**Hand-over after the visit: overhead laser welding robot for a hire fleet**

The customer hires welding equipment to fabricators for weeks or months at a time. Crews change, units get knocked, and halls are full of spatter and grinding dust. They want 200 overhead-mounted six-axis laser welding robots a year, each with its welding head and its own support, because hired roofs can't carry one. Concrete floors may be drilled.

**Work**
- Reach 1,440 mm from swivel axis to wrist centre.
- Payload 12 kg, centred up to 60 mm ahead of the tool flange and 60 mm off its axis.
- Main axes at least 180°/s, wrist axes 350°/s.
- Repeat within ±0.1 mm at the weld.
- Weld straight down at the rim of a round table, 1.8 m across and 0.95 m high, centred under the swivel, on the half away from the support. The table is loaded from three sides.
- The operator must see the weld spot at any head angle.

**Site**
- Fixed structure under 3.4 m high, foot within 1.1 × 0.8 m, 1,200 kg complete.
- A damaged arm is swapped on site as one unit of 150 kg at most.
- Spatter protection for the optics is changed without tools.
- Zero positions survive 12 months unplugged, and can be restored with hand tools.
- Every axis holds when power fails. ISO 10218-1 applies.

**Must fit**
- Their present robot series: base face with four M16 on a 260 mm square; tool flange with 62 mm pilot, eight M4 and a 4 mm dowel on a 56 mm circle, and 50 mm clear bore.
- Their cabinets: 200 V servo, 24 V brakes.
- Their 1070 nm laser: 0.1 rad half-angle, receiver thread M20 × 1, fibre never bent below 60 mm radius.
- Argon at 0.5 bar, water at 3 bar, 4 mm hoses.

We have machining, sheet-metal, welding and paint shops, with outside foundries, forges, moulders, extruders, gear cutters and electronics assemblers.

# The design

**What it hangs from**

The table is loaded from three sides, so only one side can carry a support. A portal over a 1.8 m table would put legs on two. I choose one column with a cantilever beam. The column stands 1,550 mm behind the swivel axis. Its foot plate, 940 × 700 mm, ends 1,080 mm from that axis, which leaves 180 mm to the table's rim.

Stiffness sets the section. When the shoulder accelerates at its peak of 1,500 N·m, the column's top turns by ML/EI. A 390 mm square box of 9.53 mm plate has I = 3.5 × 10⁸ mm⁴, so over 2,600 mm it turns 0.053 mrad, or 0.08 mm at the swivel. A 200 mm box of the same plate is eight times softer and would swing about 0.65 mm. I keep the large box, and brace the corner.

The stand can't run loose. Beam, arm with its seat, and payload pull forward with about 4.6 kN·m (246 kg at 0.69 m, 192 kg at 1.55 m), and the stretched arm adds some 0.6. The weight resists with about 1,000 kg × 9.81 × 0.47 m = 4.6 kN·m. It would tip, so eight M20 anchors hold the foot.

Welding warps the beam, and the arm needs a flat face. A seat welded in place would have to be milled on the finished stand. Instead, a 30 mm mounting plate is faced and drilled by itself, then drawn up by eight M12 with a shim at each. Two 12 mm pins in it locate the arm, so a replacement returns to the same place.

**Torque down the chain**

Links of 614 and 640 mm, with a 200 mm elbow offset and the shoulder 155 mm out, reach 155 + 614 + √(640² + 200²) = 1,440 mm. The offset lets the roll axis's 75 mm radius barrel pass the elbow drive's 88 mm radius, so the fibre can enter the forearm straight from behind.

Stretched out level, with its centre as far out as the brief allows, the payload asks 120 N × 1.455 m = 175 N·m of the shoulder. The 600 N·m reducer leaves 425 for the arm's own 60 kg or so, enough with their centre 0.72 m out. I expect 0.6 m, and so about 530 N·m in all. It needs no balancer, which would also obstruct a hanging arm. The 8.3 N·m motor gives 8.3 × 120 × 0.8 = 797 N·m, so the reducer is the limit.

At the elbow the payload asks 120 × 0.84 = 101 of 245 N·m, and the links beyond it about 29 kg × 9.81 × 0.35 m = 100. I put that motor on the elbow axis. Its 6 kg cost the shoulder 36 N·m, less trouble than a parallel link that would restrict folding. All three main axes use cycloidal reducers of 120 to 1, whose own bearings carry the links; 4,500 rpm gives 225°/s.

With the load's centre where the brief allows, its lever to bend and roll is √(160² + 60²) = 171 mm: 20.5 N·m. The bend's strain-wave gear is rated 24 and the roll drive 28. The twist sees 7.2 of 15.

**A hollow flange without slack**

The 50 mm bore rules out a motor behind the flange. Driving bend and twist from the elbow would need two more hollow shafts round the passage. I put two 150 W motors crosswise in the forearm instead; 1.5 kg a metre from the shoulder costs 15 N·m. A belt in one fork leg drives the bend. A 9 mm belt in the other drives a bevel pair, then a 14-tooth pinion and an 86-tooth ring round the flange's tube, 36 to 1 in all.

Ordinary play would spoil that train. The last gears have 0.12 mm between flanks at 34.4 mm radius, and the focus lies 145 mm from the axis: 0.5 mm of wander. So the ring gear is split, and eight springs turn its halves apart. Wire of 0.5 mm would give them 3.4 N·m, and the brief's load, 60 mm off the axis, would overcome that with 7.2. Wire of 0.6 mm gives 8 × 33.4 N × 29.55 mm = 7.9 N·m in the same notches, and costs the twist some 0.3 N·m of friction. The margin is thin, so the springs must be sorted by load. What remains is the bevels' 0.02 mm, about 0.04 mm at the focus. With the springs' torque added, the wide half's flanks bear an estimated 1,250 MPa at rated torque and 1,500 at peak, which is all that a hardened case endures. The narrow half's bear 1,090. So the pinion and both halves are case-hardened 16MnCr5. The bevel teeth set the twist's rating.

**Light, sight and hoses**

A 100 mm collimating lens turns the 0.1 rad cone into a 20 mm beam, well inside 30 mm lenses. A 150 mm lens focuses it 20 mm beyond the copper nozzle. A camera clamped beside the nozzle would see the spot from one side and collect spatter. Mine looks down the beam by way of a folding and a dichroic mirror, so it shares the cover glass. That glass sits in a drawer held by a thumb screw. Pairs of dowels, or a pilot and a diamond pin, set each joint from flange to nozzle barrel, so the head returns to its place.

Fibre, hoses and camera cable share a 25 mm conduit. It runs through the beam, enters the elbow from behind, leaves between the fork legs and loops to the head. A stay takes its pull off the fibre plug. Motor and encoder wires run separately, in rolling loops round swivel and roll. Outside the castings they wear a closed sleeve, except the last branches to the large motors' encoders.

**Making two hundred a year**

At this volume I want patterns, not dies. Turret, elbow, forearm, belt and fork covers and wrist body are sand-cast A356, heat-treated to T6, with 2 to 3 mm of stock on most machined faces. The lower arm is ductile iron: its waist is only 76 × 70 mm, and aluminium there would bend 2.4 times as much. Its core is held through two windows, and the wall round them is thickened. The base doesn't move, so cast iron's weight costs no torque.

The carrier screws need care. An M10 at about 45 kN presses 106 mm² under its head: 425 MPa, twice what A356 bears. In turret and elbow the heads therefore sit on steel rings; averaged over the shoulder's ring the pressure is some 85 MPa, though close to the heads some 200, if 3 mm of ring spreads the load at 45°. That is near the limit, so the ring's thickness has to be worked out before release. The swivel's hub is turned from 7075, which yields at about 460 MPa; that is little above 425, so whether it needs a ring too is still to be settled. The stand is laser-cut S235, with a plasma-cut foot and mounting plate. Motors, reducers, bearings, belts and the bevel pair are bought.

**Building and servicing it**

Wrist, forearm and elbow are built as one unit on the bench, with the wrist's harness laid before the roll reducer closes the way. The arm's harness is drawn up through the turret's floor as bare crimped ends, and the plug housings go on at the motors. Lower arm and upper arm follow, each fixed from its motor side. The finished arm then hangs on four M16, and head and conduit come last. To restore zero, 6 mm pins pass through shoulder and elbow, and a two-pin gauge fits the other joints.

**Against the brief**

- **Reach, payload:** reach met at 1,440 mm; payload met by calculation at the main axes, not yet shown at the wrist. The bend has 3.5 N·m left, of which the wrist's own weight takes about 2.5 kg × 9.81 × 0.05 m = 1.2. The conduit's pull has to be worked out; if it asks more than the 2.3 left, the bend needs a larger reducer. The roll has 7.5 left for wrist and forearm, enough while the forearm's 12 kg are centred within 50 mm of the axis, which is to be calculated.
- **Speed:** met; 200°/s at the slowest main axis (180 asked), 410°/s at the slowest wrist axis (350 asked).
- **±0.1 mm:** to be tested. The brief's full load off the axis asks 120 N × 0.06 m = 7.2 N·m of the ring gear's springs, and they hold 7.9. The 0.7 left has to cover the conduit's pull and the accelerations along the weld. Where it doesn't, the play comes back and the focus wanders by up to 0.5 mm. Both must be summed before release; if they exceed 0.7, the ring gear needs stronger springs and wider teeth.
- **Table:** met. Pointing straight down at 0.95 m, the focus reaches 1.11 m from the swivel axis; the rim is at 0.9.
- **Size:** met; 3,015 mm high (limit 3,400), foot 940 × 700 mm (limit 1,100 × 800).
- **Mass:** met by estimate, about 1,000 kg complete (limit 1,200) and 130 kg for the arm (limit 150).
- **Series faces, laser receiver, cabinet voltages:** met; four M16 on 260 mm, 62 mm pilot, eight M4 and dowel on 56 mm, 50 mm bore, M20 × 1, 200 V and 24 V.
- **Storage:** met with a fresh cell; 2.4 Ah at 0.2 mA lasts 16 months.
- **Zero by hand tools:** met, but the head must come off for the twist.
- **Optics protection, view of the weld:** met in layout; picture quality to be tested.
- **Fibre radius of 60 mm:** missed. I expect as little as 38 mm behind the elbow, depending on how the conduit lies. At the head it gets tighter still at large twists, so the controller holds the twist within ±180°. The lay must be corrected on the first unit before hire. Before release, the conduit needs bend limiters behind the elbow and at the head that keep the fibre at 60 mm or more; its length and the room for the wider loops have to be worked out over all poses, and may cost some folding.
- **Gas, water, dust and spatter:** to be tested. An open 3 mm gap between base and turret and the harness's open slot in the turret's floor both lead to the encoder board, and each needs a seal first.
- **Power failure:** every motor has a brake; holding at full stretch, 530 / 120 = 4.4 N·m at the shoulder's, is to be tested.
- **ISO 10218-1:** to be assessed. The first three axes have hard stops with urethane bumpers.

Two more limits come with the layout. With this head the bend has its full ±135° only at a twist of 90° either way; at any twist it is held to −94° and +85°. And the harness round the swivel flexes to about 22 mm radius at the very end of its range, where I would like 26, so its loop must be widened, and its life needs a test.

Four changes needed before release aren't in the model yet: it lacks the conduit's bend limiters and the wider loops they need, the swivel harness's wider loop, the seal between base and turret, and the one in the turret's floor.

design.py (build123d, millimetres) builds the pieces and their assembly, and ends with product, the parts list, where each made piece names the folder of its shop programs. Its other words: bodies: what moves as one, the first standing still; joins: how the copies of a body hold; joints: a tree, each at 0 in the pose drawn; couples: gears, screws, belts and cables; order: each copy with the way it comes from, and how far; show: about six seconds of the product at work; stands: false if it is held, hung or bolted down; mounted: what a wall, door or bench holds; yearly: how many are made in a year; spec: the ratings, loads, sizes and flows of such a product; drives: what moves each axis; tools: tool points with their payload; harnesses: wires and cables with their ends, holds and runs, cut to length; tolerances: datums, sizes and fits that matter, by piece. Part 1 of 5:

FILE: design.py
"""Six-axis hollow-wrist laser welding arm, 1440 mm reach, 12 kg, hung from a cantilever column."""
import math
from functools import cache, wraps

from build123d import *


# ---- Axes. Each link is drawn as on an upright arm: x forward, z up, the large motors toward +y.
SHOULDER_X, SHOULDER_Z, LOWER_ARM, ELBOW_OFFSET, FOREARM, WRIST = 155, 450, 614, 200, 640, 100
SWIVEL_POSE, ELBOW_POSE = -3, 61.5
PASSAGE = 50  # bore through elbow, forearm and flange
STOCK, DRAFT = 3, 1.5  # machining stock and draft of the castings
SLIP = 0.04  # comes off each pilot
HOLE_POSITION = 0.02  # zone of dowel holes that go in pairs, and of the transfer shaft's seats
DIAMOND, DIAMOND_PLAY, DIAMOND_GRIP = (0.4, 0.7), 0.02, 0.015  # a diamond pin: half diagonals of its rhombus in diameters; head f7; shank p6
GRIP = 0.015  # of each pressed bearing, seats N6 and k5; more would close its play, so it is also set with retaining compound
GROUND_GRIP = 0.006  # of an 8 mm journal, ground k5
NIP = 0.2  # stays open between two pieces whose screws clamp a bearing's ring
# Home datums. At zero, a 6 mm pin passes through both links of axes 2 and 3; at the others, a gauge with two 4 mm pins enters a hole on each side of the joint.
HOME_PIN, GAUGE_HOLE = 6, (4, 5)
SHOULDER_HOME, ELBOW_HOME = (-27, 106), (-20, -72)  # from their axes
SWIVEL_HOME, ROLL_HOME, BEND_HOME = [(7, 168), (7, 208)], [(227, 0), (247, 0)], (57.5, 29)  # in the link that stands, in the link that turns
TWIST_HOME = (45, 0)  # midway between two of the nose's screws; its mate is the tool flange's dowel hole

# ---- Stand
PLATE, THICK_PLATE, THIN_PLATE, SHEET, THIN_SHEET = 9.53, 25.4, 6.35, 3.04, 1.9
BOX, COLUMN_LENGTH, COLUMN_X = 390, 2600, -1550
BEAM_Z, BEAM_BACK, BEAM_FRONT = COLUMN_LENGTH + THICK_PLATE, -1940, 220
COLUMN_BACK, COLUMN_FRONT, WEB = COLUMN_X - BOX / 2, COLUMN_X + BOX / 2, BOX - 2 * PLATE
BRACE_FOOT, BRACE_TOP, WINDOW_FOOT, WINDOW_TOP = 1520, -480, 2145, -975  # height on the column, x on the beam
SEAM_BACK, SEAM_FRONT = 1480, 1410
FOOT_SIZE, FLARE_REACH, FLARE_HEIGHT = (940, 700), 440, 430
ANCHORS = [(x, y) for x in (-420, -140, 140, 420) for y in (-300, 300)]
# The mount plate is finished on the mill, and screwed under the welded beam. Shims at each screw make up for the welds' warp, so that it stays flat.
MOUNT_SIZE, MOUNT_BLANK, MOUNT_PLATE = (410, 520), 31.75, 30  # thickness as rolled, and as faced
BEAM_FLANGE, MOUNT_BOLTS = (390, 480), [(x, y) for y in (215, -215) for x in (-165, -55, 55, 165)]  # the floor reaches out through the beam's sides
MOUNT_SHIM, MOUNT_WASHER = (13, 50, 1), (13, 24, 2.5)  # slot or bore, outside, thickness
MOUNT_Z = BEAM_Z - MOUNT_SHIM[2] - MOUNT_PLATE
MOUNT_POST, COLUMN_CLIP, BEAM_CLIP = (-92, MOUNT_PLATE / 2), (1465, -150), (-80, 60)  # a tie post, screws of the cable clips
BEAM_WALLS, WALL_HOLE, VENT_HOLE = (BEAM_BACK, BRACE_TOP), 60, 40  # diaphragms, their cable hole, the way to the swivel's grease vent

# ---- Base
BASE_SIDE, BASE_FLANGE, DRUM_R, DRUM_TOP, DRUM_WALL = 300, 20, 143, 178, 7
BASE_BOLTS = [(x, y) for x in (-130, 130) for y in (-130, 130)]  # the series' base face: four M16 on a 260 square
BASE_DOWELS = [(98, -138), (-98, 138)]
BASE_PIN_HOLES = [(x, way * y) for x, y in BASE_DOWELS for way in (1, -1)]
PEDESTAL_R, PEDESTAL_ROOF, BASE_FLOOR = 95, 104, 10
BACK_X, BACK_HALF, BACK_TOP = -260, 116, 140  # connector housing
PRY_SLOT, SPARE_PORT, SPARE_PORT_Y, SPARE_PLUG = (60, 12, 4), (-140, 114), 107, (20, 10)  # a notch under the flange's edge; a plugged way for a user's cable
BACK_SCREWS = [(y, z) for y in (-107, 107) for z in (20, 70, 120)]
SOCKETS, SOCKET_CUTOUT = [(76, 68), (18, 68)], (35, 66)  # power, encoders: size 10 heavy-duty housings
SOCKET_SCREWS = [(y + dy, z + dz) for y, z in SOCKETS for dy in (-16, 16) for dz in (-41.5, 41.5)]
BOARD_AT, BOARD_SIZE, BOARD_LIFT = (-64, 86), (56, 70), 10
BOARD_HOLES = [(u, v) for u in (-23, 23) for v in (-30, 30)]
ENCODER_CORES = [("+5V", "red"), ("GND", "black"), ("D{}P", "blue"), ("D{}N", "white"), ("BAT", "orange"), ("GND", "brown"), ("SCREEN", "grey")]  # three twisted pairs, and the screen's drain wire
ENCODER_PINS = {ref: [net.format(k) for k in axes for net, _ in ENCODER_CORES] for ref, axes in (("J2", (1, 2, 3)), ("J5", (4, 5, 6)))}
LINK_PINS = ["+24V", "GND", *[f"D{k}{side}" for k in range(1, 7) for side in "PN"], "SCREEN", "SCREEN"]
BATTERY_AT, CELL, CELL_LIFT, HOLDER_HOLES = (-66, 31), (14.5, 50.5), 8.5, [(-15, -13), (15, 13)]  # IEC size AA
PANEL_EARTH, BASE_EARTH, STAND_EARTH, STRAP_PAD, STRAP_Y = (-18, 24), (-112, -30), (-260, 172), (-55, 11), -148  # M5 earth screws on bare metal
EARTH_WASHER = (5.3, 10, 0.6)
LOOP_R, LOOP_ANGLE = 120, 135  # clips of the rolling loop round axis 1

# ---- Main joints. Depths count from the motor's flange
LARGE = dict(wall=34, seat=76, flange=18, spigot=24, od=183, body=156, pilot=152, pcd=170, m=8, carrier=124, carrier_pcd=92, carrier_m=10, module=1.0, bore=44,
             carrier_ring=(114, 2), case_ring=(155, 2), dowel=(8, 24), dowel_pcd=60, pressure_ring=(60, 108))
SMALL = dict(wall=26, seat=64, flange=16, spigot=22, od=133, body=110, pilot=108, pcd=122, m=6, carrier=96, carrier_pcd=78, carrier_m=8, module=0.8, bore=44,
             carrier_ring=(90, 1.5), case_ring=(110, 1.5), dowel=(6, 16), dowel_pcd=55, pressure_ring=(52, 94))
CASE_ANGLES, CARRIER_ANGLES = range(15, 360, 30), [side + 22.5 * k for side in (45, 225) for k in range(5)]
PINION_TEETH, CRANK_TEETH, RING_PINS, SHIFT, BACKLASH = 15, 45, 40, 0.3, 0.06
PINION_HUB, PINION_FACE = (8, 29.5), (42, 54)
CARRIER_PILOT, DOWEL_ANGLE = 3, 90  # the pilot centres each carrier, and one diamond pin clocks it
DOWEL_UNDERSIZE = 0.01  # of that pin's reamed hole in the aluminium link, so that it still grips when warm
HUB_PORT, SHOULDER_PORT, ELBOW_PORT = (-75, -14.5), (0, SHOULDER_Z), (-7, 0)  # grease ways: x and depth; y and z
MOTOR_SIDE, MOTOR_PILOT, MOTOR_PCD, MOTOR_SHAFT, MOTOR_FLANGE = 130, 110, 145, (19, 26), 12
MOTOR_LENGTH = {"swivel": 184, "shoulder": 206, "elbow": 160}
POWER_SOCKET, ENCODER_SOCKET = (70, 95), (48, 20)  # out from the axis; from the flange, from the rear end

# ---- Turret
TURRET_Z, TURRET_FLOOR, TURRET_WALL = 181, 217, 11
BOWL = [(170, -145, 146, 144), (215, -146, 151, 146), (260, -146, 161, 146), (310, -142, 184, 138), (360, -130, 213, 124), (410, -112, 244, 106)]  # z, back, front, half width
RIM = [(-170, TURRET_Z - STOCK - 3, 0), (270, TURRET_Z - STOCK - 3, 0), (270, 403, 0), (0, 262, 120), (-170, 262, 0)]
SHOULDER, SHOULDER_Y, SHOULDER_R = (SHOULDER_X, SHOULDER_Z), 20, 90
HUB_D, HUB_BODY, HUB_FLANGE, HUB_PCD, HUB_ANGLES = 200, 168, 14, 186, range(10, 360, 20)
PAD_Y, PAD_HOLES = 153, [(x, z) for x in (-5, 19) for z in (196, 242)]
GUARD_SCREWS = [(-78, 198), (-78, 240)]
TURRET_TOOLING = [(111, 327), (123, 330), (144, 557)]  # hold it on the mill
REAR_PAD_X, REAR_SCREWS = -151, [(y, z) for y in (-25, 25) for z in (215, 245)]
SWIVEL_STOP_R, SHOULDER_STOP_R, ELBOW_STOP_R = 158, 112, 100  # M16 screws in urethane sleeves meet cast lugs 1 to 3 degrees past the ranges
BUMPER, SHOULDER_BUMPER, STOP_LIFTS = (23.5, 30, 16), (23.5, 38, 16), (3, 12, 3)  # sleeves; washer or spacer under each head
STOP_FACES, STOP_REACH, STOP_Y = (191.5, 283.5), 121, -44  # the ends of a rib round the shoulder's reducer
RISER_CLIP, SHOULDER_CLIP = (-8, 312), (20, 300)

# ---- Lower arm
ARM_Y, ARM_PARTING, ARM_WALL = SHOULDER_Y - LARGE["seat"], -80, 6
ARM_ROWS = [(20, 74, -62, -99), (85, 66, -59, -114), (150, 53, -57, -123), (230, 42, -56, -126), (310, 38, -56, -126),
            (390, 39, -56, -126), (470, 46, -57, -126), (535, 53, -59, -119), (598, 55, -62, -98)]  # z, half width, inner face, outer face
ARM_HUBS = [(0, 96, -95), (LOWER_ARM, 71, -93)]  # z, radius, outer face
ARM_STOPS = [(0, SHOULDER_STOP_R), (0, LOWER_ARM - ELBOW_STOP_R)]
ARM_WINDOWS, ARM_WINDOW = (283, 370), (32, 54)
ARM_DOUBLER = (200, 445, -69)  # the wall with the windows is twice as thick: from z, to z, its inside
ARM_PAD_HOLES, ARM_TIP_HOLE, CONDUIT_CLIP = [(20, 214), (20, 236)], (20, 423), (-26, 326)
ARM_CLIP_Y, ARM_CLIPS = -131, [(-10, 235), (-10, 400)]
ARM_COVER_Y, ARM_COVER_SCREWS, ARM_COVER = -148, [(-14, 285), (-14, 350)], (54, 22, 105)

# ---- Elbow, about axis 3
ELBOW_Y, ELBOW_R = ARM_Y + SMALL["seat"], 88
BARREL_R, BARREL_WALL, BARREL_BACK, BARREL_FRONT = 75, 8, 104, 240
MOTOR_BOX_Y, MOTOR_BOX_HALF = -134, 67
LID_SCREWS = [(x, ELBOW_OFFSET + z) for x in (119, 221) for z in (-48, 48)]
BELT_COVER_X = 73
BELT_COVER_SCREWS = [(49, 49), (49, -49), (-58, 60), (-58, -60), (-124, -57)]  # about axis 4
ROLL_OD, ROLL_BODY, ROLL_PCD, ROLL_OUT_PCD, ROLL_IN_PCD, ROLL_RATIO, ROLL_DOWEL_ANGLE = 126, 108, 117, 84, 63, 49, 17
ROLL_INPUT_X, ROLL_OUTPUT_X, ROLL_BEARING_X, ROLL_BEARING = 89, 140, 220.5, (100, 125, 13)  # its outer ring floats, as the reducer's bearing locates the forearm
WIRE_WAY, WIRE_WAY_D, WEB_HOLE, POST_ANGLES = (0, 39), 16, (108, 60), (200, 150)
# Tie posts, pressed in. Bundle and tie lie in a neck between shoulder and head
LOOP_POST, CONDUIT_POST, POST_GRIP = dict(shank=8, depth=11, cone=2, body=7.8, neck=5, gap=12, head=3), dict(shank=10, depth=20, cone=0, body=18, neck=9, gap=30, head=4), 0.03
FIXED_TIE_X, MOVING_TIE_X, CONDUIT_TIE_X = 153, 200, 246
MOVING_TIE_ANGLE = POST_ANGLES[1] + 15  # the side of its post on which the bundle lies
NECK_Y, NECK_COVER, NECK_SCREWS = 42, [(96, 0, 8), (146, 48, 12), (142, 98, 12), (96, 74, 8)], [(111, 26), (137, 54), (132, 82)]
GLANDS = [(140, -108), (195, -92)]
FEEDER_SEAT, FEEDER_Y = (136, ELBOW_OFFSET + 50), 64

# ---- Forearm, about axis 4
NECK_X, NECK_R, FORK_HALF, FORK_GAP, TIP_R, LEG_SLOPE = 241, 73, 62, 51, 49, 10.5
COVER_HEIGHT, COVER_WALL, COVER_GRIP = 22, 4, 17
GASKET, GASKET_SET = 1, 0.8  # free and squeezed
COVER_SCREWS = [(270, 90), (345, 91), (430, 82), (510, 67), (590, 52), (682, -8), (590, -33), (490, -15), (390, 5), (283, 11)]
BAY = [(272, 32, 8), (415, 32, 6), (415, 82, 6), (385, 86, 60), (272, 86, 8)]  # as cast, it stays over 3 from the motors
COVER_RELIEF = (26, 1.5)  # spot face inside each cover, over the end of the shaft on axis 5
# A 3GT belt bears 20 N for each mm of width. At peak torque the roll's pulls 60 N, the bend's 48 and the twist's 101.
BAY_Y, BELT_LIFT, BELT_PITCH, BELT_WIDTH = 50, 20, 3, {"roll": 6, "bend": 6, "twist": 9}
PULLEY_HUB, PULLEY_SCREW = (16, 5.5), 3
BELTS = {"roll": (50, 80, 133), "bend": (40, 40, 258), "twist": (16, 68, 215)}  # teeth: motor pulley, driven pulley, belt
BELT_ANGLE = {"roll": 164, "bend": 170, "twist": 167.25}  # from the driven pulley to the motor
SMALL_MOTOR, SMALL_PILOT, SMALL_PCD, PLATE_SLOTS = (40, 110), 30, 46, [(-15, -32), (15, -32)]

# ---- Wrist, about axis 5
WRIST_R, WRIST_BACK, WRIST_FACE, HOUSING_D, HOUSING_FACE, NOSE_FRONT = 49.5, 40, 67.5, 102, 86.5, 95
EARS, EAR_Y, HOUSING_BLANK = (15, 88), 35.5, 119  # a lug on each side of the bearing housing
BEND_SEAT_Y, BEND_OD, BEND_PCD, BEND_OUT_PCD, BEND_RATIO, CAP_PILOT, CAP_Y = 33, 90, 82, 58, 80, 36, 57
BEND_BEARING, BEND_BEARING_Y, GENERATOR_FLOOR, BEND_SCREW_Y, BEND_SHAFT_END = (8, 22, 7), (49, 62), 42, 75.8, 77.5
CHEEK_Y, CHEEK_R, BEVEL_ROOM, TRUNNION_PCD = -50, 32, 34, 49
TRUNNION_BEARING, TRUNNION_BEARING_Y, END_FLOAT = (60, 78, 10), 53, 0.5  # its outer ring floats, as the reducer's bearing locates the wrist
TWIST_BEARING, TWIST_BEARING_Y, SHIM, PULLEY_PIN_Y, PINION_END = (8, 22, 7), (53, 65), (8, 12, 0.5), 76.8, 80
TRUNNION_SEAL, TRUNNION_SEAL_Y, PASSAGE_SEAL = (8, 15, 3), 63.5, (55, 63, 5)  # they keep the grease from the twist's belt and from the passage
TWIST_MODULE, TRANSFER_TEETH, RING_TEETH = 0.8, 14, 86
TRANSFER_Y = -TWIST_MODULE * (TRANSFER_TEETH + RING_TEETH) / 2
TRANSFER_BEARING, TRANSFER_BEARING_X, END_CAP, END_CAP_X = (6, 15, 5), -24, (16, 4), -31
# The ring gear is split. Eight springs turn its narrow half against the wide one with 7.9 N m, so that both flanks of the pinion are touched. The payload asks 7.2.
GEAR_ROOM_X, RETAINER_X, RETAINER, RING_GEAR_X, RING_FACE, SCISSOR_FACE, SCISSOR_BORE = 48.5, 49, 3.4, 57, 10, 4.5, 59.5
SPRING_R, SPRING_D, SPRING_WIRE, SPRING_COILS, SPRING_FREE, SPRING_FITTED, NOTCH_R = 29.55, 3, 0.6, 6, 8, 5.9, 31.2
GEAR_SEAT, GEAR_NECK, RETAINER_PITCH, KEY_X, KEYWAY = 56, 64, 0.75, 67, (1.8, 1.4)  # keyway DIN 6885: its depth in shaft and hub
PARALLEL_KEY_B = 3  # width
PARALLEL_KEY_H = 3  # height
PARALLEL_KEY_L = 16  # length over the round ends
PARALLEL_KEY_CHAMFER = 0.2  # chamfer of the long edges
# The transfer shaft's pinion runs between two drawn cup needle bearings, HK1010 and HK0608: bore, outside, width, needles
NEEDLE_BEARING, NEEDLE_X, TIP_BEARING, TIP_BEARING_X, PINION_ROOM = (10, 14, 10, 18), 37.5, (6, 10, 8, 12), WRIST_FACE + 0.2, 15.6
NEEDLE_BEARING_NEEDLE = 1.5  # needle diameter
NEEDLE_BEARING_WALL = 0.5  # cup wall
CUP_GRIP = 0.025  # seat R6, as a drawn cup asks in light alloy
SPRING_PIN_D = 3  # nominal diameter: that of the drilled hole
SPRING_PIN_L = 20  # length
SPRING_PIN_WALL = 0.6  # wall thickness
SPRING_PIN_CHAMFER = 0.6  # length of the tapered ends
SPRING_PIN_SLOT = 0.36  # slot width, fitted
BEVEL_MODULE, BEVEL_TEETH, BEVEL_FACE, BEVEL_BACKLASH = 1.25, (13, 18), 4.5, 0.01  # a lapped pair, shimmed to 0.02 of play in all
WHEEL_BORE, WHEEL_FLAT, WHEEL_SCREW_X, WHEEL_BACK = 8, 3.2, 12, 15
# Bevel gears and ring gear each have a grease inlet, and an outlet across their room.
WRIST_PORTS = [(way, side * r, at) for r, at in ((CHEEK_R, (0, -38)), (WRIST_R, (RING_GEAR_X + 1, 0))) for way, side in (("+Z", 1), ("-Z", -1))]
FLANGE_BEARING, FLANGE_BEARING_X, NOSE_PCD, HOUSING_DOWEL_ANGLES = (60, 76, 8), 77, 90, (135, 225)
HOUSING_RING, HOUSING_RING_R, NOSE_RING, RING_GROOVE = (78, 1.5), 38, (80, 1.5), (2, 1.2)  # O-rings on both faces of the bearing housing; their room, wide and high
FLANGE_PILOT, FLANGE_PCD = 62, 56  # the series' tool flange: pilot 62, eight M4 and one 4 H7 on 56
DOWEL, FLANGE_DOWEL, NOSE_SEAT = (4, 10), (FLANGE_PCD / 2, 0), NOSE_FRONT - 4.2
FLANGE_ANGLES = [22.5 + 45 * k for k in range(8)]

# ---- Laser head, from the flange's face
ADAPTER_X, MOUNT_X, HEAD_X = 8, 52, 117
# The camera looks down the beam: a dichroic mirror in the body and a plain one in the mount fold its sight.
SIGHT_X, SIGHT_Z, SIGHT_BORE, SIGHT_WAY, SPLITTER_BORE, MIRROR = 36, -23, 22, 18, 28, 1.5
SPLITTER_WAY, BEAM_SHIFT = 23, 0.5  # the collimated beam is 20.2 across; the dichroic mirror moves it toward the flange
SPLITTER_DOWEL, SPLITTER_DOWEL_R = (2, 8), 11.5  # it turns the tube's way into line with the beam
MITRE_BACK = MIRROR * math.sqrt(2)  # a mirror's thickness, along its holder
HEAD_SIZE, HEAD_BACK, HEAD_FRONT, LENS_D, BEAM_BORE, TUBE_PCD = (48, 44), -78, 6, 30, 24, 39
HEAD_FOOT, HEAD_TOP = HEAD_X - HEAD_SIZE[0] / 2, HEAD_X + HEAD_SIZE[0] / 2
LENS_RING, BARREL_FLANGE, BARREL_ANGLES, BARREL_DOWEL, BARREL_DOWELS = (32, 3), 8, (65, 115, 245, 295), (3, 8), [(0, -19), (0, 19)]
DRAWER, DRAWER_PLAY, GLASS, GLASS_Z, GLASS_RING, KNOB_Z, DRAWER_TAB = (30, 5), 0.05, (26, 2), 7.4, (22.5, 2), -31, 3.5
WATER_WAY, SPLITTER_LOCK, MIRROR_LOCK = (99, -62), (99, SIGHT_Z), (SIGHT_X, 25)
STAY, STAY_WIDTH, STAY_SCREWS, STAY_CLIP = [(134, -40), (134, -80), (142, -203), (115, -329), (81, -505)], 14, [(134, -48), (134, -62)], (108, -365)  # along its middle
MOUNT_BACK, MOUNT_FRONT, MOUNT_WIDTH, BRACKET_BACK = -48, 45, 42, -62
COLLIMATOR_END, BARREL_END, NOZZLE_END, GAS_PORT, CAMERA_END = 150, 80, 125, 22, 212
MOUNT_SCREWS, BODY_SCREWS, SPACER_DOWELS = ([(way * y, z) for way in (1, -1) for z in levels] for y, levels in ((6, (-16, 16)), (15, (-33, -2)), (16, (-12,))))
MOUNT_DOWELS = [(0, -26), (0, 26)]
BRACKET_WIDTH, BRACKET_SCREWS = 32, [(17, -8), (17, 8)]

# ---- Standard parts. Screws are class 12.9 and set with thread locker; faces without a drawn seal take liquid gasket.
PITCH = {3: 0.5, 4: 0.7, 5: 0.8, 6: 1, 8: 1.25, 10: 1.5, 12: 1.75, 16: 2}
CAP_HEAD = {3: (5.5, 2.5), 4: (7, 3), 5: (8.5, 4), 6: (10, 5), 8: (13, 6), 10: (16, 8), 12: (18, 10), 16: (24, 14)}  # ISO 4762: head, key
TRUNK_D, ARM_TRUNK_D, CONDUIT_D, CLIP_REACH = 16, 12, 25, 8  # bundles in their clips; from a bundle's skin to its clip's screw
BRANCH_D, SUPPLY_D, GLAND_THREADS = 7, 18, (25, 20)
POWER_PLUG, ENCODER_PLUG, PLUG_THREAD = (26, 20, 36, 23), (15, 20, 28, 12), 6  # angled: diameter, height, reach, thread
HOOD, FIBRE_SOCKET, WATER_ELBOW = 86, 62, (10, 16)
SMALL_SOCKETS = (-76, -98)  # power and encoder, from the small motors' flange
SQUARE, SIX, SIX_BETWEEN, EIGHT = range(45, 360, 90), range(0, 360, 60), range(30, 360, 60), range(0, 360, 45)
BOTTOM = (Align.CENTER, Align.CENTER, Align.MIN)
TOP = (Align.CENTER, Align.CENTER, Align.MAX)


# ================================================================ Places on a face
# A face is named by the way it looks ("+Y") and its level; a point on it by the other two coordinates, in order.
def spot(way, level, u=0, v=0):
    return Vector({"X": (level, u, v), "Y": (u, level, v), "Z": (u, v, level)}[way[1]])


def outward(way):
    return spot(way, 1 if way[0] == "+" else -1)


def seat(way, level, u=0, v=0):
    """A place on that face, with z pointing out of it."""
    return Plane(spot(way, level, u, v), x_dir=spot(way, 0, 1, 0), z_dir=outward(way)).location


def polar(r, angle, at=(0, 0)):
    return at[0] + r * math.cos(math.radians(angle)), at[1] + r * math.sin(math.radians(angle))


def circle_of(pcd, angles, at=(0, 0)):
    return [polar(pcd / 2, a, at) for a in angles]


def shifted(points, at):
    return [(at[0] + u, at[1] + v, *rest) for u, v, *rest in points]


def oblong(u0, u1, v0, v1, r=0):
    return [(u0, v0, r), (u1, v0, r), (u1, v1, r), (u0, v1, r)]


def outline(way, level, corners, inset=0):
    """A face through corners (u, v, radius), listed anticlockwise."""
    ends, edges = [], []
    for before, (u, v, r), after in zip(corners[-1:] + corners[:-1], corners, corners[1:] + corners[:1]):
        here = Vector(u, v)
        a, b = (here - Vector(*before[:2])).normalized(), (Vector(*after[:2]) - here).normalized()
        turn = math.atan2(a.cross(b).Z, a.dot(b))
        here += Vector(-a.Y - b.Y, a.X + b.X) * (inset / (1 + a.dot(b)))
        r = max(r - math.copysign(1, turn) * inset, 1) if r else 0
        run = r * math.tan(abs(turn) / 2)
        crown = here + (b - a).normalized() * (r / math.cos(turn / 2) - r)
        arc = [spot(way, level, p.X, p.Y) for p in (here - a * run, crown, here + b * run)]
        ends.append((arc[0], arc[2]))
        edges += [Edge.make_three_point_arc(*arc)] if r else []
    edges += [Edge.make_line(p[1], q[0]) for p, q in zip(ends, ends[1:] + ends[:1]) if (p[1] - q[0]).length > 1e-6]
    face = Face(Wire(edges))
    return face if face.normal_at().dot(outward(way)) > 0 else -face


def prism(way, level, corners, height, inset=0):
    return Solid.extrude(outline(way, level, corners, inset), outward(way) * height)


def drafted(way, level, corners, height, edge=0, inset=0, draft=DRAFT):
    """A pad that narrows as it rises, its top edge rounded."""
    with BuildPart(mode=Mode.PRIVATE) as pad:
        extrude(outline(way, level, corners, inset), amount=height, taper=draft)
        if edge:
            fillet(pad.faces().sort_by(Axis((0, 0, 0), outward(way)))[-1].edges(), edge)
    return pad.part


def both_ways(axis, corners, plus, minus, edge=0, level=0, draft=DRAFT):
    """A pad on each side of a mould's parting."""
    return drafted("+" + axis, level, corners, plus, edge, draft=draft) + drafted("-" + axis, level, corners, minus, edge, draft=draft)


def round_body(way, level, corners, at=(0, 0)):
    """A half section (radius, height, corner radius) revolved about the normal of a face."""
    return Solid.revolve(outline("+Y", 0, corners), 360, Axis.Z).rotate(Axis.Z, 37).moved(seat(way, level, *at))


def barrel(corners, back, front, at=(0, 0)):
    """A round body along x that lies in the parting y = 0, its ends drafted."""
    return round_body("+X", 0, corners, at) & both_ways("Y", oblong(back, front, at[1] - 100, at[1] + 100), 100, 100, draft=1)


def boss(way, level, d, height, at=(0, 0), edge=0):
    return round_body(way, level, [(0, 0, 0), (d / 2, 0, 0), (d / 2 - height * math.tan(math.radians(DRAFT)), height, edge), (0, height, 0)], at)


# ================================================================ Machined features
FEATURES = {}  # by piece: what is cut, for its threads and its programs
_cuts = []


def piece(build):
    """Builds a piece once, and keeps the list of its features."""
    @cache
    @wraps(build)
    def built():
        _cuts.clear()
        part = build()
        FEATURES[build.__name__.removeprefix("make_")] = list(_cuts)
        return part
    return built


def cut(kind, tools, **sizes):
    _cuts.append(dict(kind=kind, **sizes))
    add(tools, mode=Mode.SUBTRACT, clean=False)


def hole_shape(d, depth, point=180, lead=0):
    mouth = [(d / 2, -lead, 0), (d / 2 + lead, 0, 0)] if lead else [(d / 2, 0, 0)]
    return [(0, -depth - d / 2 * math.tan(math.radians(90 - point / 2)), 0), (d / 2, -depth, 0), *mouth, (0, 0, 0)]


def milled(way, level, corners, height, inset=0):
    """Clears an outline down to level."""
    cut("mill", prism(way, level, corners, height, inset), way=way, level=level, corners=corners, height=height, inset=inset)


def faced(way, level, d, height, points=((0, 0),)):
    """Round seats, spot faces and counterbores, down to level."""
    cut("face", [round_body(way, level, oblong(0, d / 2, 0, height), p) for p in points], way=way, level=level, d=d, height=height, points=points)


def bored(way, level, d, depth, at=(0, 0), fit=True):
    """A bore with a flat floor; one that fits is fine-bored and has a lead-in."""
    cut("bore", round_body(way, level, hole_shape(d, depth, lead=0.5 * fit), at), way=way, level=level, d=d, depth=depth, points=[at], fit=fit)


def drilled(way, level, points, d, depth, through=True, ream=False, point=140):
    cut("drill", [round_body(way, level, hole_shape(d, depth, 180 if through else point), p) for p in points], way=way, level=level, points=points, d=d, depth=depth, through=through, ream=ream)


def tapped(way, level, points, m, depth, through=False, pitch=None, point=140):
    """Threads; a blind one is drilled three pitches deeper."""
    pitch = pitch or PITCH[m]
    core, deep = round(m - pitch + 0.001, 1), depth + 3 * pitch
    shape = hole_shape(m, depth) if through else [*hole_shape(core, deep, point)[:2], (core / 2, -depth, 0), *hole_shape(m, depth)[1:]]
    cut("tap", [round_body(way, level, shape, p) for p in points], way=way, level=level, points=points, m=m, pitch=pitch, d=core, thread=depth, depth=depth if through else deep, through=through)


def doweled(way, level, points, dowel=DOWEL, point=140):
    """Blind reamed holes for half of a dowel's length."""
    drilled(way, level, points, dowel[0], dowel[1] / 2 + 1.5, through=False, ream=True, point=point)


def gauge_hole(way, level, at):
    drilled(way, level, [at], *GAUGE_HOLE, through=False, ream=True, point=118)


def contoured(way, level, line, blank, depth):
    """Mills a round blank about z back to a closed line."""
    rim = Face(Wire.make_circle(blank / 2 + 1), [line]).moved(Pos(0, 0, level))
    cut("contour", Solid.extrude(rim, outward(way) * -depth), way=way, level=level, line=line, depth=depth)


def channelled(way, level, line, depth):
    """An O-ring's groove along a closed line in a face that looks along z."""
    outer, inner = (line.offset_2d(side * RING_GROOVE[0] / 2) for side in (1, -1))
    cut("channel", Solid.extrude(Face(outer, [inner]).moved(Pos(0, 0, level)), outward(way) * -depth), way=way, level=level, line=line, depth=depth)


def mitred(z, d):
    """Cuts the top of a round piece off at 45 degrees; the face looks toward +x."""
    cut("mitre", prism("+Z", 0, oblong(-d, d, -d, d), d).moved(Pos(0, 0, z) * Rot(0, 45, 0)), z=z, d=d)


def chamfered(sharp, edge, plain=None):
    """A half section whose square outer corners get a lead-in, but for the one at the level plain."""
    points = []
    for before, here, after in zip(sharp[-1:] + sharp[:-1], sharp, sharp[1:] + sharp[:1]):
        a, b = Vector(here) - Vector(before), Vector(after) - Vector(here)
        size = min(edge, 0.3 * a.length, 0.3 * b.length)
        outer = here[0] > 0 and a.cross(b).Z > 0 and a.dot(b) == 0 and here[1] != plain
        points += [tuple(Vector(here) - a.normalized() * size)[:2], tuple(Vector(here) + b.normalized() * size)[:2]] if outer else [here]
    return points


def turned(outside, inside=(), edge=0.5, thread=None, plain=None):
    """A body about z from steps z, d, z, d ... z."""
    def side(steps):
        return [(d / 2, z) for z0, d, z1 in zip(steps[0::2], steps[1::2], steps[2::2]) for z in (z0, z1)]
    profiled(chamfered(side(outside) + (side(inside) if inside else [(0, outside[0]), (0, outside[-1])])[::-1], edge, plain), thread)


def profiled(points, thread=None):
    """A body about z from its half section; thread: d, pitch, from, to."""
    _cuts.append(dict(kind="turn", points=points, thread=thread))
    add(round_body("+Z", 0, [(r, z, 0) for r, z in points]))


def tooth(module, teeth, shift, backlash=BACKLASH):
    """An involute tooth of 20 degrees on +x, as radii and angles."""
    pressure, r = math.radians(20), module * teeth / 2
    base, root, tip = r * math.cos(pressure), r + module * (shift - 1.25), r + module * (shift + 1)

    def half(at):
        roll = math.acos(min(base / at, 1))
        thick = module * (math.pi / 2 + 2 * shift * math.tan(pressure)) - backlash
        return math.degrees(thick / (2 * r) + math.tan(pressure) - pressure - math.tan(roll) + roll)
    start = max(base, root)
    radii = [root] * (root < base) + [start + (tip - start) * k / 3 for k in range(4)]
    return [(at, -half(at)) for at in radii] + [(at, half(at)) for at in radii[::-1]]


def gear_face(module, teeth, shift, z):
    return Face(Wire.make_polygon([(*polar(at, 360 * k / teeth + a), z) for k in range(teeth) for at, a in tooth(module, teeth, shift)]))


def tip_d(module, teeth, shift):
    return module * (teeth + 2 + 2 * shift)


def hobbed(module, teeth, shift, z0, z1):
    rim = Face(Wire.make_circle(tip_d(module, teeth, shift) / 2 + 1, Plane.XY.offset(z0)), [gear_face(module, teeth, shift, z0).outer_wire()])
    cut("hob", Solid.extrude(rim, (0, 0, z1 - z0)), module=module, teeth=teeth, shift=shift, z0=z0, z1=z1)


def pitch_r(teeth):
    return teeth * BELT_PITCH / (2 * math.pi)


def pulley_d(teeth):
    return round(2 * pitch_r(teeth) - 0.76, 2)


def grooved(teeth, z0, z1, way="+Z"):
    """Grooves for a 3GT belt."""
    floor = pulley_d(teeth) / 2 - 1.14
    groove, angles = prism("+Z", z0, oblong(floor, floor + 4, -1, 1, 1), z1 - z0), [360 * k / teeth for k in range(teeth)]
    cut("groove", [groove.rotate(Axis.Z, angle) for angle in angles], way=way, angles=angles, path=[(floor + 3, 0), (floor + 1, 0)], width=2, z0=z0, z1=z1, through=True)


def belt_span(axis):
    """The distance of the shafts at which that belt is tight."""
    small, large, teeth = BELTS[axis]
    free = BELT_PITCH * (teeth - (small + large) / 2)
    return (free + math.sqrt(free ** 2 - 8 * (pitch_r(large) - pitch_r(small)) ** 2)) / 4


ARM_COVER_Z = (ARM_COVER_SCREWS[0][1] + ARM_COVER_SCREWS[1][1]) / 2
ROLL_DOWEL = polar(ROLL_OUT_PCD / 2, ROLL_DOWEL_ANGLE)
ADAPTER_SCREWS = circle_of(FLANGE_PCD, (22.5, 157.5, 202.5, 337.5))
NOSE_SCREWS, HOUSING_DOWELS, BEND_SCREWS = circle_of(NOSE_PCD, FLANGE_ANGLES), circle_of(NOSE_PCD, HOUSING_DOWEL_ANGLES), circle_of(BEND_PCD, FLANGE_ANGLES)
ROLL_AXIS, BEND_AXIS = (0, ELBOW_OFFSET), (FOREARM, 0)
MOTOR_AT = {axis: polar(belt_span(axis), BELT_ANGLE[axis], ROLL_AXIS if axis == "roll" else BEND_AXIS) for axis in BELTS}
LOOP_SCREW = polar(LOOP_R - TRUNK_D / 2 - CLIP_REACH, LOOP_ANGLE)
FIXED_POST, MOVING_POST = polar(68, POST_ANGLES[0], ROLL_AXIS), polar(42, POST_ANGLES[1])  # tie posts of the loop round axis 4
LEG = [(254, 4, 14), (350, 4, 150), (*polar(TIP_R * math.sqrt(2), -45 - LEG_SLOPE, BEND_AXIS), TIP_R - 1),
       (*polar(TIP_R * math.sqrt(2), 45 - LEG_SLOPE, BEND_AXIS), TIP_R - 1), (380, 98, 250), (254, 98, 22)]


# ================================================================ Stand
def plate(corners, thickness=PLATE):
    with BuildPart() as flat:
        extrude(outline("+Z", 0, corners), amount=thickness)
    return flat.part


def slope_of(foot, top):
    """Angle and length of a brace's face, from the column to the beam."""
    return math.degrees(math.atan2(BEAM_Z - foot, top - COLUMN_FRONT)), math.hypot(BEAM_Z - foot, top - COLUMN_FRONT)


@piece
def make_foot_plate():
    with BuildPart() as foot:
        with BuildSketch():
            RectangleRounded(*FOOT_SIZE, 15)
        extrude(amount=THICK_PLATE)
        drilled("+Z", THICK_PLATE, ANCHORS, 22, THICK_PLATE)
    return foot.part


@piece
def make_column_side():
    with BuildPart() as side:
        with BuildSketch():
            with BuildLine():
                toe = THICK_PLATE + 20
                Polyline((-FLARE_REACH, toe), (-FLARE_REACH, THICK_PLATE), (FLARE_REACH, THICK_PLATE), (FLARE_REACH, toe))
                Polyline((BOX / 2, FLARE_HEIGHT), (BOX / 2, SEAM_FRONT), (-BOX / 2, SEAM_BACK), (-BOX / 2, FLARE_HEIGHT))
                for way in (1, -1):  # the flares brace the foot
                    TangentArc((way * BOX / 2, FLARE_HEIGHT), (way * FLARE_REACH, toe), tangent=(0, -1))
            make_face()
        extrude(amount=PLATE, dir=(0, 0, 1))
    return side.part


@piece
def make_knee_side():
    return plate([(COLUMN_BACK, SEAM_BACK, 0), (COLUMN_FRONT, SEAM_FRONT, 0), (COLUMN_FRONT, BRACE_FOOT, 0), (BRACE_TOP, BEAM_Z, 0),
                  (WINDOW_TOP, BEAM_Z, 0), (COLUMN_FRONT, WINDOW_FOOT, 2), (COLUMN_FRONT, BEAM_Z, 0), (COLUMN_BACK, BEAM_Z, 0)])


@piece
def make_beam_side():
    with BuildPart() as side:
        add(plate(oblong(BEAM_BACK, BEAM_FRONT, 0, BOX)))
        Box(BEAM_FLANGE[0] + 1, 2 * PLATE, PLATE, align=BOTTOM, mode=Mode.SUBTRACT)  # notch for the floor's flange
    return side.part


@piece
def make_beam_top():
    return plate(oblong(BEAM_BACK, BEAM_FRONT, -WEB / 2, WEB / 2))


@piece
def make_beam_floor():
    with BuildPart() as floor:
        add(plate(oblong(BEAM_BACK, BEAM_FRONT, -WEB / 2, WEB / 2)))
        with BuildSketch():
            RectangleRounded(*BEAM_FLANGE, 6)
            RectangleRounded(3 * PLATE, MOUNT_SIZE[1], 3)  # tongues under the gussets
        extrude(amount=PLATE)
        with Locations(*MOUNT_BOLTS):
            Hole(14.5 / 2)
        with Locations((COLUMN_X, 0)):
            Hole(60)  # vents the column
        Hole(VENT_HOLE / 2)
        tapped("+Z", PLATE, [BEAM_CLIP, STAND_EARTH], 5, PLATE, through=True)
    return floor.part


@piece
def make_column_web():
    return plate(oblong(0, COLUMN_LENGTH / 2, -WEB / 2, WEB / 2))  # two lengths, butt-welded


@piece
def make_column_front():
    with BuildPart() as front:
        add(plate(oblong(0, COLUMN_LENGTH / 2, -WEB / 2, WEB / 2)))
        tapped("+Z", PLATE, [(COLUMN_CLIP[0] - COLUMN_LENGTH / 2 - THICK_PLATE + rise, -COLUMN_CLIP[1]) for rise in (-8, 56)], 5, PLATE, through=True)
    return front.part


@piece
def make_brace_web():
    angle, length = slope_of(BRACE_FOOT, BRACE_TOP)
    rise = math.tan(math.radians(angle))
    return plate(oblong(PLATE * rise, length - PLATE / rise, -WEB / 2, WEB / 2))


@piece
def make_window_web():
    return plate(oblong(0, slope_of(WINDOW_FOOT, WINDOW_TOP)[1], -WEB / 2, WEB / 2))


@piece
def make_diaphragm():
    with BuildPart() as wall:
        with BuildSketch():
            Rectangle(WEB, WEB)
            Circle(WALL_HOLE / 2, mode=Mode.SUBTRACT)
        extrude(amount=PLATE)
    return wall.part


@piece
def make_mount_plate():
    with BuildPart() as mount:
        with BuildSketch():
            RectangleRounded(*MOUNT_SIZE, 6)
            Circle(VENT_HOLE / 2, mode=Mode.SUBTRACT)
        extrude(amount=MOUNT_BLANK)
        milled("+Z", MOUNT_PLATE, oblong(-MOUNT_SIZE[0] / 2, MOUNT_SIZE[0] / 2, -MOUNT_SIZE[1] / 2, MOUNT_SIZE[1] / 2, 6), MOUNT_BLANK - MOUNT_PLATE, inset=-4)  # the arm's seat
        tapped("+Z", MOUNT_PLATE, BASE_BOLTS, 16, MOUNT_PLATE, through=True)
        drilled("+Z", MOUNT_PLATE, BASE_BOLTS, 18, 4.5, through=False, point=118)  # keeps the first threads from lifting the seat
        drilled("+Z", MOUNT_PLATE, BASE_DOWELS, 12, MOUNT_PLATE, ream=True)
        tapped("-Z", 0, MOUNT_BOLTS, 12, 19.7, point=118)
        drilled("+X", MOUNT_SIZE[0] / 2, [MOUNT_POST], CONDUIT_POST["shank"], CONDUIT_POST["depth"] + 4, through=False, ream=True, point=118)
    return mount.part


@piece
def make_mount_gusset():
    ledge = (MOUNT_SIZE[1] - BOX) / 2
    return plate([(0, 0, 0), (ledge, 0, 0), (ledge, 45, 0), (20, 290, 0), (0, 290, 0)])


@piece
def make_foot_gusset():
    return plate([(0, 0, 0), (140, 0, 0), (140, 20, 0), (20, 300, 0), (0, 300, 0)])


# ================================================================ Castings
# Each has a skin (its outside as cast, with stock) and, if cored, a room (the core, with its prints).
def blend(casting, body, radius):
    """Joins a body to a casting, with a fillet round its foot."""
    add(body)
    fillet(casting.edges(Select.NEW), radius)


def motor_wall(way, level, at, size):
    """The wall between a large motor and its reducer's carrier: both pilots, and the carrier's screws and dowel under the motor."""
    sign = 1 if way[0] == "+" else -1
    back, m = ("-" if sign > 0 else "+") + way[1], size["carrier_m"]
    screws, sunk = circle_of(size["carrier_pcd"], CARRIER_ANGLES, at), 6 + m
    if way[1] != "Z":
        bored(way, level, MOTOR_PILOT, 6, at)
        bored(way, level - sign * 6, size["bore"], size["wall"] - 5, at, fit=False)
        bored(back, level - sign * (size["wall"] + CARRIER_PILOT), size["carrier"], CARRIER_PILOT, at)
        sunk += SHEET  # in a casting, the heads bear on a steel ring
        faced(way, level - sign * sunk, size["pressure_ring"][1] + 0.5, sunk - 6, [at])
    else:
        faced(way, level - sign * sunk, CAP_HEAD[m][0] + 1, m, screws)
    drilled(way, level - sign * sunk, screws, m + 1, size["wall"] - sunk)
    start, angle = (6, DOWEL_ANGLE) if way[1] == "Z" else (sunk, -DOWEL_ANGLE)
    drilled(way, level - sign * start, [polar(size["dowel_pcd"] / 2, angle, at)], size["dowel"][0] - DOWEL_UNDERSIZE, size["wall"] - start, ream=True)
    tapped(way, level, circle_of(MOTOR_PCD, SQUARE, at), 8, 16)


def grease_way(way, level, at, depth, through=True):
    """A drilling to a reducer's grease room, tapped for a taper plug DIN 906."""
    drilled(way, level, [at], 8, depth, through)
    tapped(way, level, [at], 10, 11, pitch=1, point=118 if through else 140)


@cache
def base_skin():
    with BuildPart() as skin:
        add(round_body("+Z", 0, [(0, 0, 0), (DRUM_R, 0, 0), (DRUM_R - 3, 158, 0), (DRUM_R - 4, 160, 0), (DRUM_R - 4.5, DRUM_TOP + STOCK, 0), (0, DRUM_TOP + STOCK, 0)]))
        blend(skin, both_ways("Z", oblong(BACK_X - 16, -40, 7 - BACK_HALF, BACK_HALF - 7, 10), BACK_TOP, STOCK, 2), 4)
        blend(skin, both_ways("Z", oblong(-BASE_SIDE / 2, BASE_SIDE / 2, -BASE_SIDE / 2, BASE_SIDE / 2, 12), BASE_FLANGE + 2, STOCK, 2), 3)
        add(both_ways("Z", oblong(BACK_X - 16, -175, -BACK_HALF - 2, BACK_HALF + 2, 10), BACK_TOP, STOCK, 2))  # connector housing
        add(drafted("+Z", 0, oblong(-196, -168, -143, 143, 8), 170, 3))  # rib round the connector housing
        add(drafted("+Z", 0, oblong(-180, -120, -12, 12, 7), DRUM_TOP - 2, 2))  # stop lug
    return skin.part


@cache
def base_room():
    top, inner = TURRET_Z + LARGE["wall"] - LARGE["seat"] + STOCK, DRUM_R - DRUM_WALL
    with BuildPart() as room:
        add(drafted("+Z", BASE_FLOOR + 1, oblong(BACK_X - 30, -60, -BACK_HALF + 15, BACK_HALF - 15, 10), BACK_TOP - BASE_FLOOR - 9, 5))
        add(both_ways("Z", oblong(BACK_X - 45, BACK_X + 10, -BACK_HALF - 2, BACK_HALF + 2, 1), BACK_TOP, STOCK) & prism("-X", BACK_X, oblong(-150, 150, -10, 160), 60))  # forms the connector face
        add(boss("+Z", 0, 2 * PEDESTAL_R + 30, DRUM_TOP), mode=Mode.SUBTRACT)
        add(round_body("+Z", 0, [(0, top - 26, 0), (71, top - 26, 4), (72, top, 0), (PEDESTAL_R - 2, top, 2), (PEDESTAL_R, BASE_FLOOR, 3),
                                 (inner, BASE_FLOOR, 3), (inner - 5, DRUM_TOP + 45, 0), (0, DRUM_TOP + 45, 0)]))
    return room.part


def pedestal_room():
    return round_body("+Z", 0, [(0, -30, 0), (86, -30, 0), (87, 0, 0), (84, PEDESTAL_ROOF, 14), (0, PEDESTAL_ROOF, 0)])


@piece
def make_base():
    top = TURRET_Z + LARGE["wall"] - LARGE["seat"]
    with BuildPart() as base:
        add(base_skin())
        add([base_room(), pedestal_room()], mode=Mode.SUBTRACT)
        milled("-Z", 0, oblong(BACK_X - 25, 170, -170, 170, 15), STOCK)
        milled("-Z", PRY_SLOT[2], oblong(-PRY_SLOT[0] / 2, PRY_SLOT[0] / 2, BASE_SIDE / 2 - PRY_SLOT[1], BASE_SIDE / 2 + 14, 11), PRY_SLOT[2])
        drilled("-Z", 0, BASE_BOLTS, 18, BASE_FLANGE + 2)
        drilled("-Z", 0, BASE_PIN_HOLES, 12, BASE_FLANGE + 2, ream=True)
        tapped("-Z", 0, [LOOP_SCREW, BASE_EARTH], 5, BASE_FLOOR + 1, through=True)
        faced("+Z", DRUM_TOP, 2 * DRUM_R + 10, STOCK)
        faced("+Z", top, 2 * PEDESTAL_R + 10, STOCK)
        bored("+Z", top, LARGE["pilot"], LARGE["spigot"] + 2)
        tapped("-Z", PEDESTAL_ROOF, [(0, 0)], 10, top - LARGE["spigot"] - 2 - PEDESTAL_ROOF, through=True, pitch=1)  # grease vent
        tapped("+Z", top, circle_of(LARGE["pcd"], CASE_ANGLES), LARGE["m"], 19)
        faced("+Z", BASE_FLANGE, 34, 2, BASE_BOLTS)
        tapped("-X", BACK_X, BACK_SCREWS, 5, 11, point=118)
        milled("-Z", BASE_FLANGE + 3, oblong(STRAP_PAD[0] - 32, STRAP_PAD[0] + 22, STRAP_Y - 26, STRAP_Y, 11), BASE_FLANGE + 3)
        tapped("-Y", STRAP_Y, [STRAP_PAD], 5, 10, point=118)
        tapped("+Y", SPARE_PORT_Y, [SPARE_PORT], *SPARE_PLUG, through=True, pitch=1.5)
        gauge_hole("+Y", DRUM_R - 4, SWIVEL_HOME[0])
    return base.part


def bowl(wall=0):
    """The turret's bowl leans forward to the shoulder."""
    rings = []
    for z, back, front, half in BOWL:
        front -= 0.15 * wall
        rings.append(Wire([Edge.make_ellipse((front - back) / 2 - wall, half - wall, Plane(((back + front) / 2, 0, z), x_dir=(-1, 0, 0)))]))
    return Solid.make_loft(rings)

@cache
def shoulder_wall():
    with BuildPart() as wall:
        add([boss("+Y", 0, 2 * SHOULDER_R, SHOULDER_Y + STOCK, SHOULDER, 5), boss("-Y", 0, 2 * SHOULDER_R, LARGE["wall"] - SHOULDER_Y + CARRIER_PILOT + STOCK, SHOULDER, 5)])
        add(both_ways("Y", [(94, 200, 0), (141, 200, 0), (155, 260, 60), (211, 360, 0), (223, 379, 0), (236, 425, 0), (72, 425, 0)], 13, 13))
        first, last = STOP_FACES
        rib = [(80, first, 0), (STOP_REACH, first, 3), (STOP_REACH, first + 30, 80), (STOP_REACH, last - 30, 80), (STOP_REACH, last, 3), (80, last, 0)]
        ribs = both_ways("Y", [(*polar(r, angle, SHOULDER), corner) for r, angle, corner in rib], 12, -STOP_Y, 1)
        # A cross wall, and a cradle round the motor, brace the web sideways and tie it to floor and bowl
        foot, ankle = [(78, 205, 0), (136, 205, 0), (120, 222, 14)], (94, 222, 14)
        cradle = [(98, 356, 14), (205, 356, 8), (228, 384, 30), (241, 430, 30), (241, 470, 5), (225, 470, 5), (225, 380, 26), (85, 380, 26), (85, 480, 5), (72, 480, 5), (66, 450, 60), (66, 390, 60)]
        slope = prism("+Z", 0, oblong(-200, 200, -200, 200), 80).moved(Plane((225, 38, 380), z_dir=(0.17, 1, 0.3)).location)
        ribs += drafted("+Y", 0, [*foot, *cradle, ankle], 62) - slope
        ribs += drafted("-Y", 0, [*foot, (98, 356, 0), (93, 390, 4), (66, 390, 8), ankle], 50, 3)
        add(ribs - boss("+Y", -70, 2 * SHOULDER_R + 6, 49, SHOULDER))
    return wall.part


@cache
def turret_skin():
    with BuildPart() as skin:
        add(bowl())
        add(both_ways("Y", RIM, 160, 160), mode=Mode.INTERSECT)
        add(prism("+X", -200, [(-170, 254, 0), (-66, 258, 20), (-10, 352, 0), (-10, 420, 0), (-170, 420, 0)], 500), mode=Mode.SUBTRACT)  # way for the lower arm
        add(shoulder_wall())
        for way in ("+Y", "-Y"):
            blend(skin, drafted(way, 120 * outward(way).Y, oblong(-16, 30, 184, 254, 8), PAD_Y - 120 + STOCK), 3)
        blend(skin, drafted("+Y", 95, oblong(-98, -60, 184, 254, 8), PAD_Y - 95 + STOCK), 5)
        blend(skin, both_ways("Y", oblong(REAR_PAD_X - STOCK - 1, -130, 203, 257, 4), 40, 40), 3)
        blend(skin, drafted("+Y", 100, oblong(46, 90, 213, 237, 6), 51, 3), 6)  # lifting lugs
        blend(skin, drafted("-Y", -20, oblong(100, 142, 188, 252, 10), 88, 6), 4)
        blend(skin, drafted("-Y", -50, oblong(92, 138, 219, 243, 7), PAD_Y - 50 + STOCK), 3)
        add(both_ways("Y", shifted(oblong(-36, -2, 76, 116, 6), SHOULDER), 16, 12, 2))  # the home pin's lug
        add(both_ways("Y", oblong(130, SWIVEL_STOP_R + 16, TURRET_Z - STOCK, 205, 3), 17, 17, 2))  # carries the swivel's bumper
    return skin.part


@cache
def turret_room():
    with BuildPart() as room:
        add(bowl(TURRET_WALL))
        add(both_ways("Y", [(-170, TURRET_FLOOR - 2, 0), (270, TURRET_FLOOR - 2, 0), (270, 405, 0), (-170, 340, 0)], 160, 160, draft=1), mode=Mode.INTERSECT)
        add(round_body("+Z", 0, [(0, 137, 0), (82, 140, 0), (82, 230, 0), (0, 230, 0)]))
        add(shoulder_wall(), mode=Mode.SUBTRACT)
    return room.part


@piece
def make_turret():
    far = SHOULDER_Y - LARGE["wall"] - CARRIER_PILOT
    with BuildPart() as turret:
        add(turret_skin())
        add(turret_room(), mode=Mode.SUBTRACT)
        faced("-Z", TURRET_Z, 350, STOCK + 4)
        bored("-Z", TURRET_Z, HUB_D, HUB_FLANGE)
        bored("-Z", TURRET_Z + HUB_FLANGE, 172, TURRET_FLOOR - TURRET_Z - HUB_FLANGE + 1, fit=False)
        milled("-Z", TURRET_FLOOR + 2, oblong(-130, -107, -28, 34, 11), TURRET_FLOOR - TURRET_Z + 2)  # cable way
        tapped("-Z", TURRET_Z + HUB_FLANGE, circle_of(HUB_PCD, HUB_ANGLES), 6, 12.5)
        tapped("-Z", TURRET_Z, [(SWIVEL_STOP_R, 0)], 16, 24, through=True)
        tapped("-Z", TURRET_Z, [LOOP_SCREW], 5, 10)
        milled("+Y", SHOULDER_Y, shifted(oblong(-MOTOR_SIDE / 2, MOTOR_SIDE / 2, -MOTOR_SIDE / 2, MOTOR_SIDE / 2, 22), SHOULDER), STOCK, inset=-3)
        faced("-Y", far, 2 * SHOULDER_R + 10, 36, [SHOULDER])
        motor_wall("+Y", SHOULDER_Y, SHOULDER, LARGE)
        milled("+Y", PAD_Y, oblong(-110, 42, 172, 266, 12), STOCK)
        tapped("+Y", PAD_Y, PAD_HOLES + GUARD_SCREWS, 6, 11.5)
        milled("-Y", -PAD_Y, oblong(-28, 150, 172, 266, 12), STOCK)
        tapped("-Y", -PAD_Y, PAD_HOLES, 6, 11.5)
        milled("-Z", 259, oblong(REAR_PAD_X - 24, REAR_PAD_X, -55, 55, 11), 58)
        tapped("-X", REAR_PAD_X, REAR_SCREWS, 6, 11.5, point=118)
        drilled("+Y", 16, TURRET_TOOLING, 7, 30)
        drilled("+Y", 16, shifted([SHOULDER_HOME], SHOULDER), HOME_PIN, 28, ream=True)
        gauge_hole("+Y", PAD_Y, SWIVEL_HOME[1])
        grease_way("+X", SHOULDER_X + SHOULDER_R + 0.5, SHOULDER_PORT, SHOULDER_R - LARGE["bore"] / 2 + 2)
    return turret.part


def arm_body(rows, wall=0):
    sections = []
    for z, half, inner, outer in rows:
        corners = [(-half + 4, outer, 20), (half - 4, outer, 20), (half, ARM_PARTING, 0), (half - 1, inner, 14), (-half + 1, inner, 14), (-half, ARM_PARTING, 0)]
        sections.append(outline("+Z", z, corners, wall).outer_wire())
    return Solid.make_loft(sections)


@cache
def lower_arm_skin():
    with BuildPart() as skin:
        add(arm_body(ARM_ROWS))
        for z, r, outer in ARM_HUBS:
            add(round_body("-Y", ARM_PARTING, [(0, ARM_PARTING - ARM_Y - STOCK, 0), (r - 1, ARM_PARTING - ARM_Y - STOCK, 0), (r, 0, 0),
                                               (r - 0.5, ARM_PARTING - outer + 6, 12), (0, ARM_PARTING - outer + 6, 0)], (0, z)))
        for at in ARM_STOPS:
            add(boss("+Y", -70, 33, ARM_Y + 72, at))
        for at in ARM_CLIPS:
            blend(skin, drafted("-Y", -112, shifted(oblong(-10, 28, -11, 11, 6), at), -112 - ARM_CLIP_Y + 2), 4)
        blend(skin, drafted("+Y", -68, oblong(10, 32, 203, 247, 7), ARM_Y + 68 + 5), 2.5)
        blend(skin, drafted("+Y", -70, shifted(oblong(-9, 9, -9, 9, 5), CONDUIT_CLIP), ARM_Y + 70 + 5), 2.5)
        for at in ARM_COVER_SCREWS:
            blend(skin, boss("-Y", -112, 18, -112 - ARM_COVER_Y + 2, at), 4)
    return skin.part


@cache
def lower_arm_room():
    with BuildPart() as room:
        add(arm_body(ARM_ROWS, ARM_WALL))
        add(prism("+Y", -140, oblong(-80, 80, SHOULDER_STOP_R + 18, LOWER_ARM - ELBOW_STOP_R - 18, 45), 100), mode=Mode.INTERSECT)
        (width, length), (start, end, inside) = ARM_WINDOW, ARM_DOUBLER
        add(prism("+X", -70, [(inside, start, 20), (ARM_Y, start - 40, 0), (ARM_Y, end + 40, 0), (inside, end, 20)], 140), mode=Mode.SUBTRACT)
        for z in ARM_WINDOWS:
            add(drafted("+Y", inside - 3, oblong(-width / 2, width / 2, z - length / 2, z + length / 2, width / 2 - 1), 50))
    return room.part
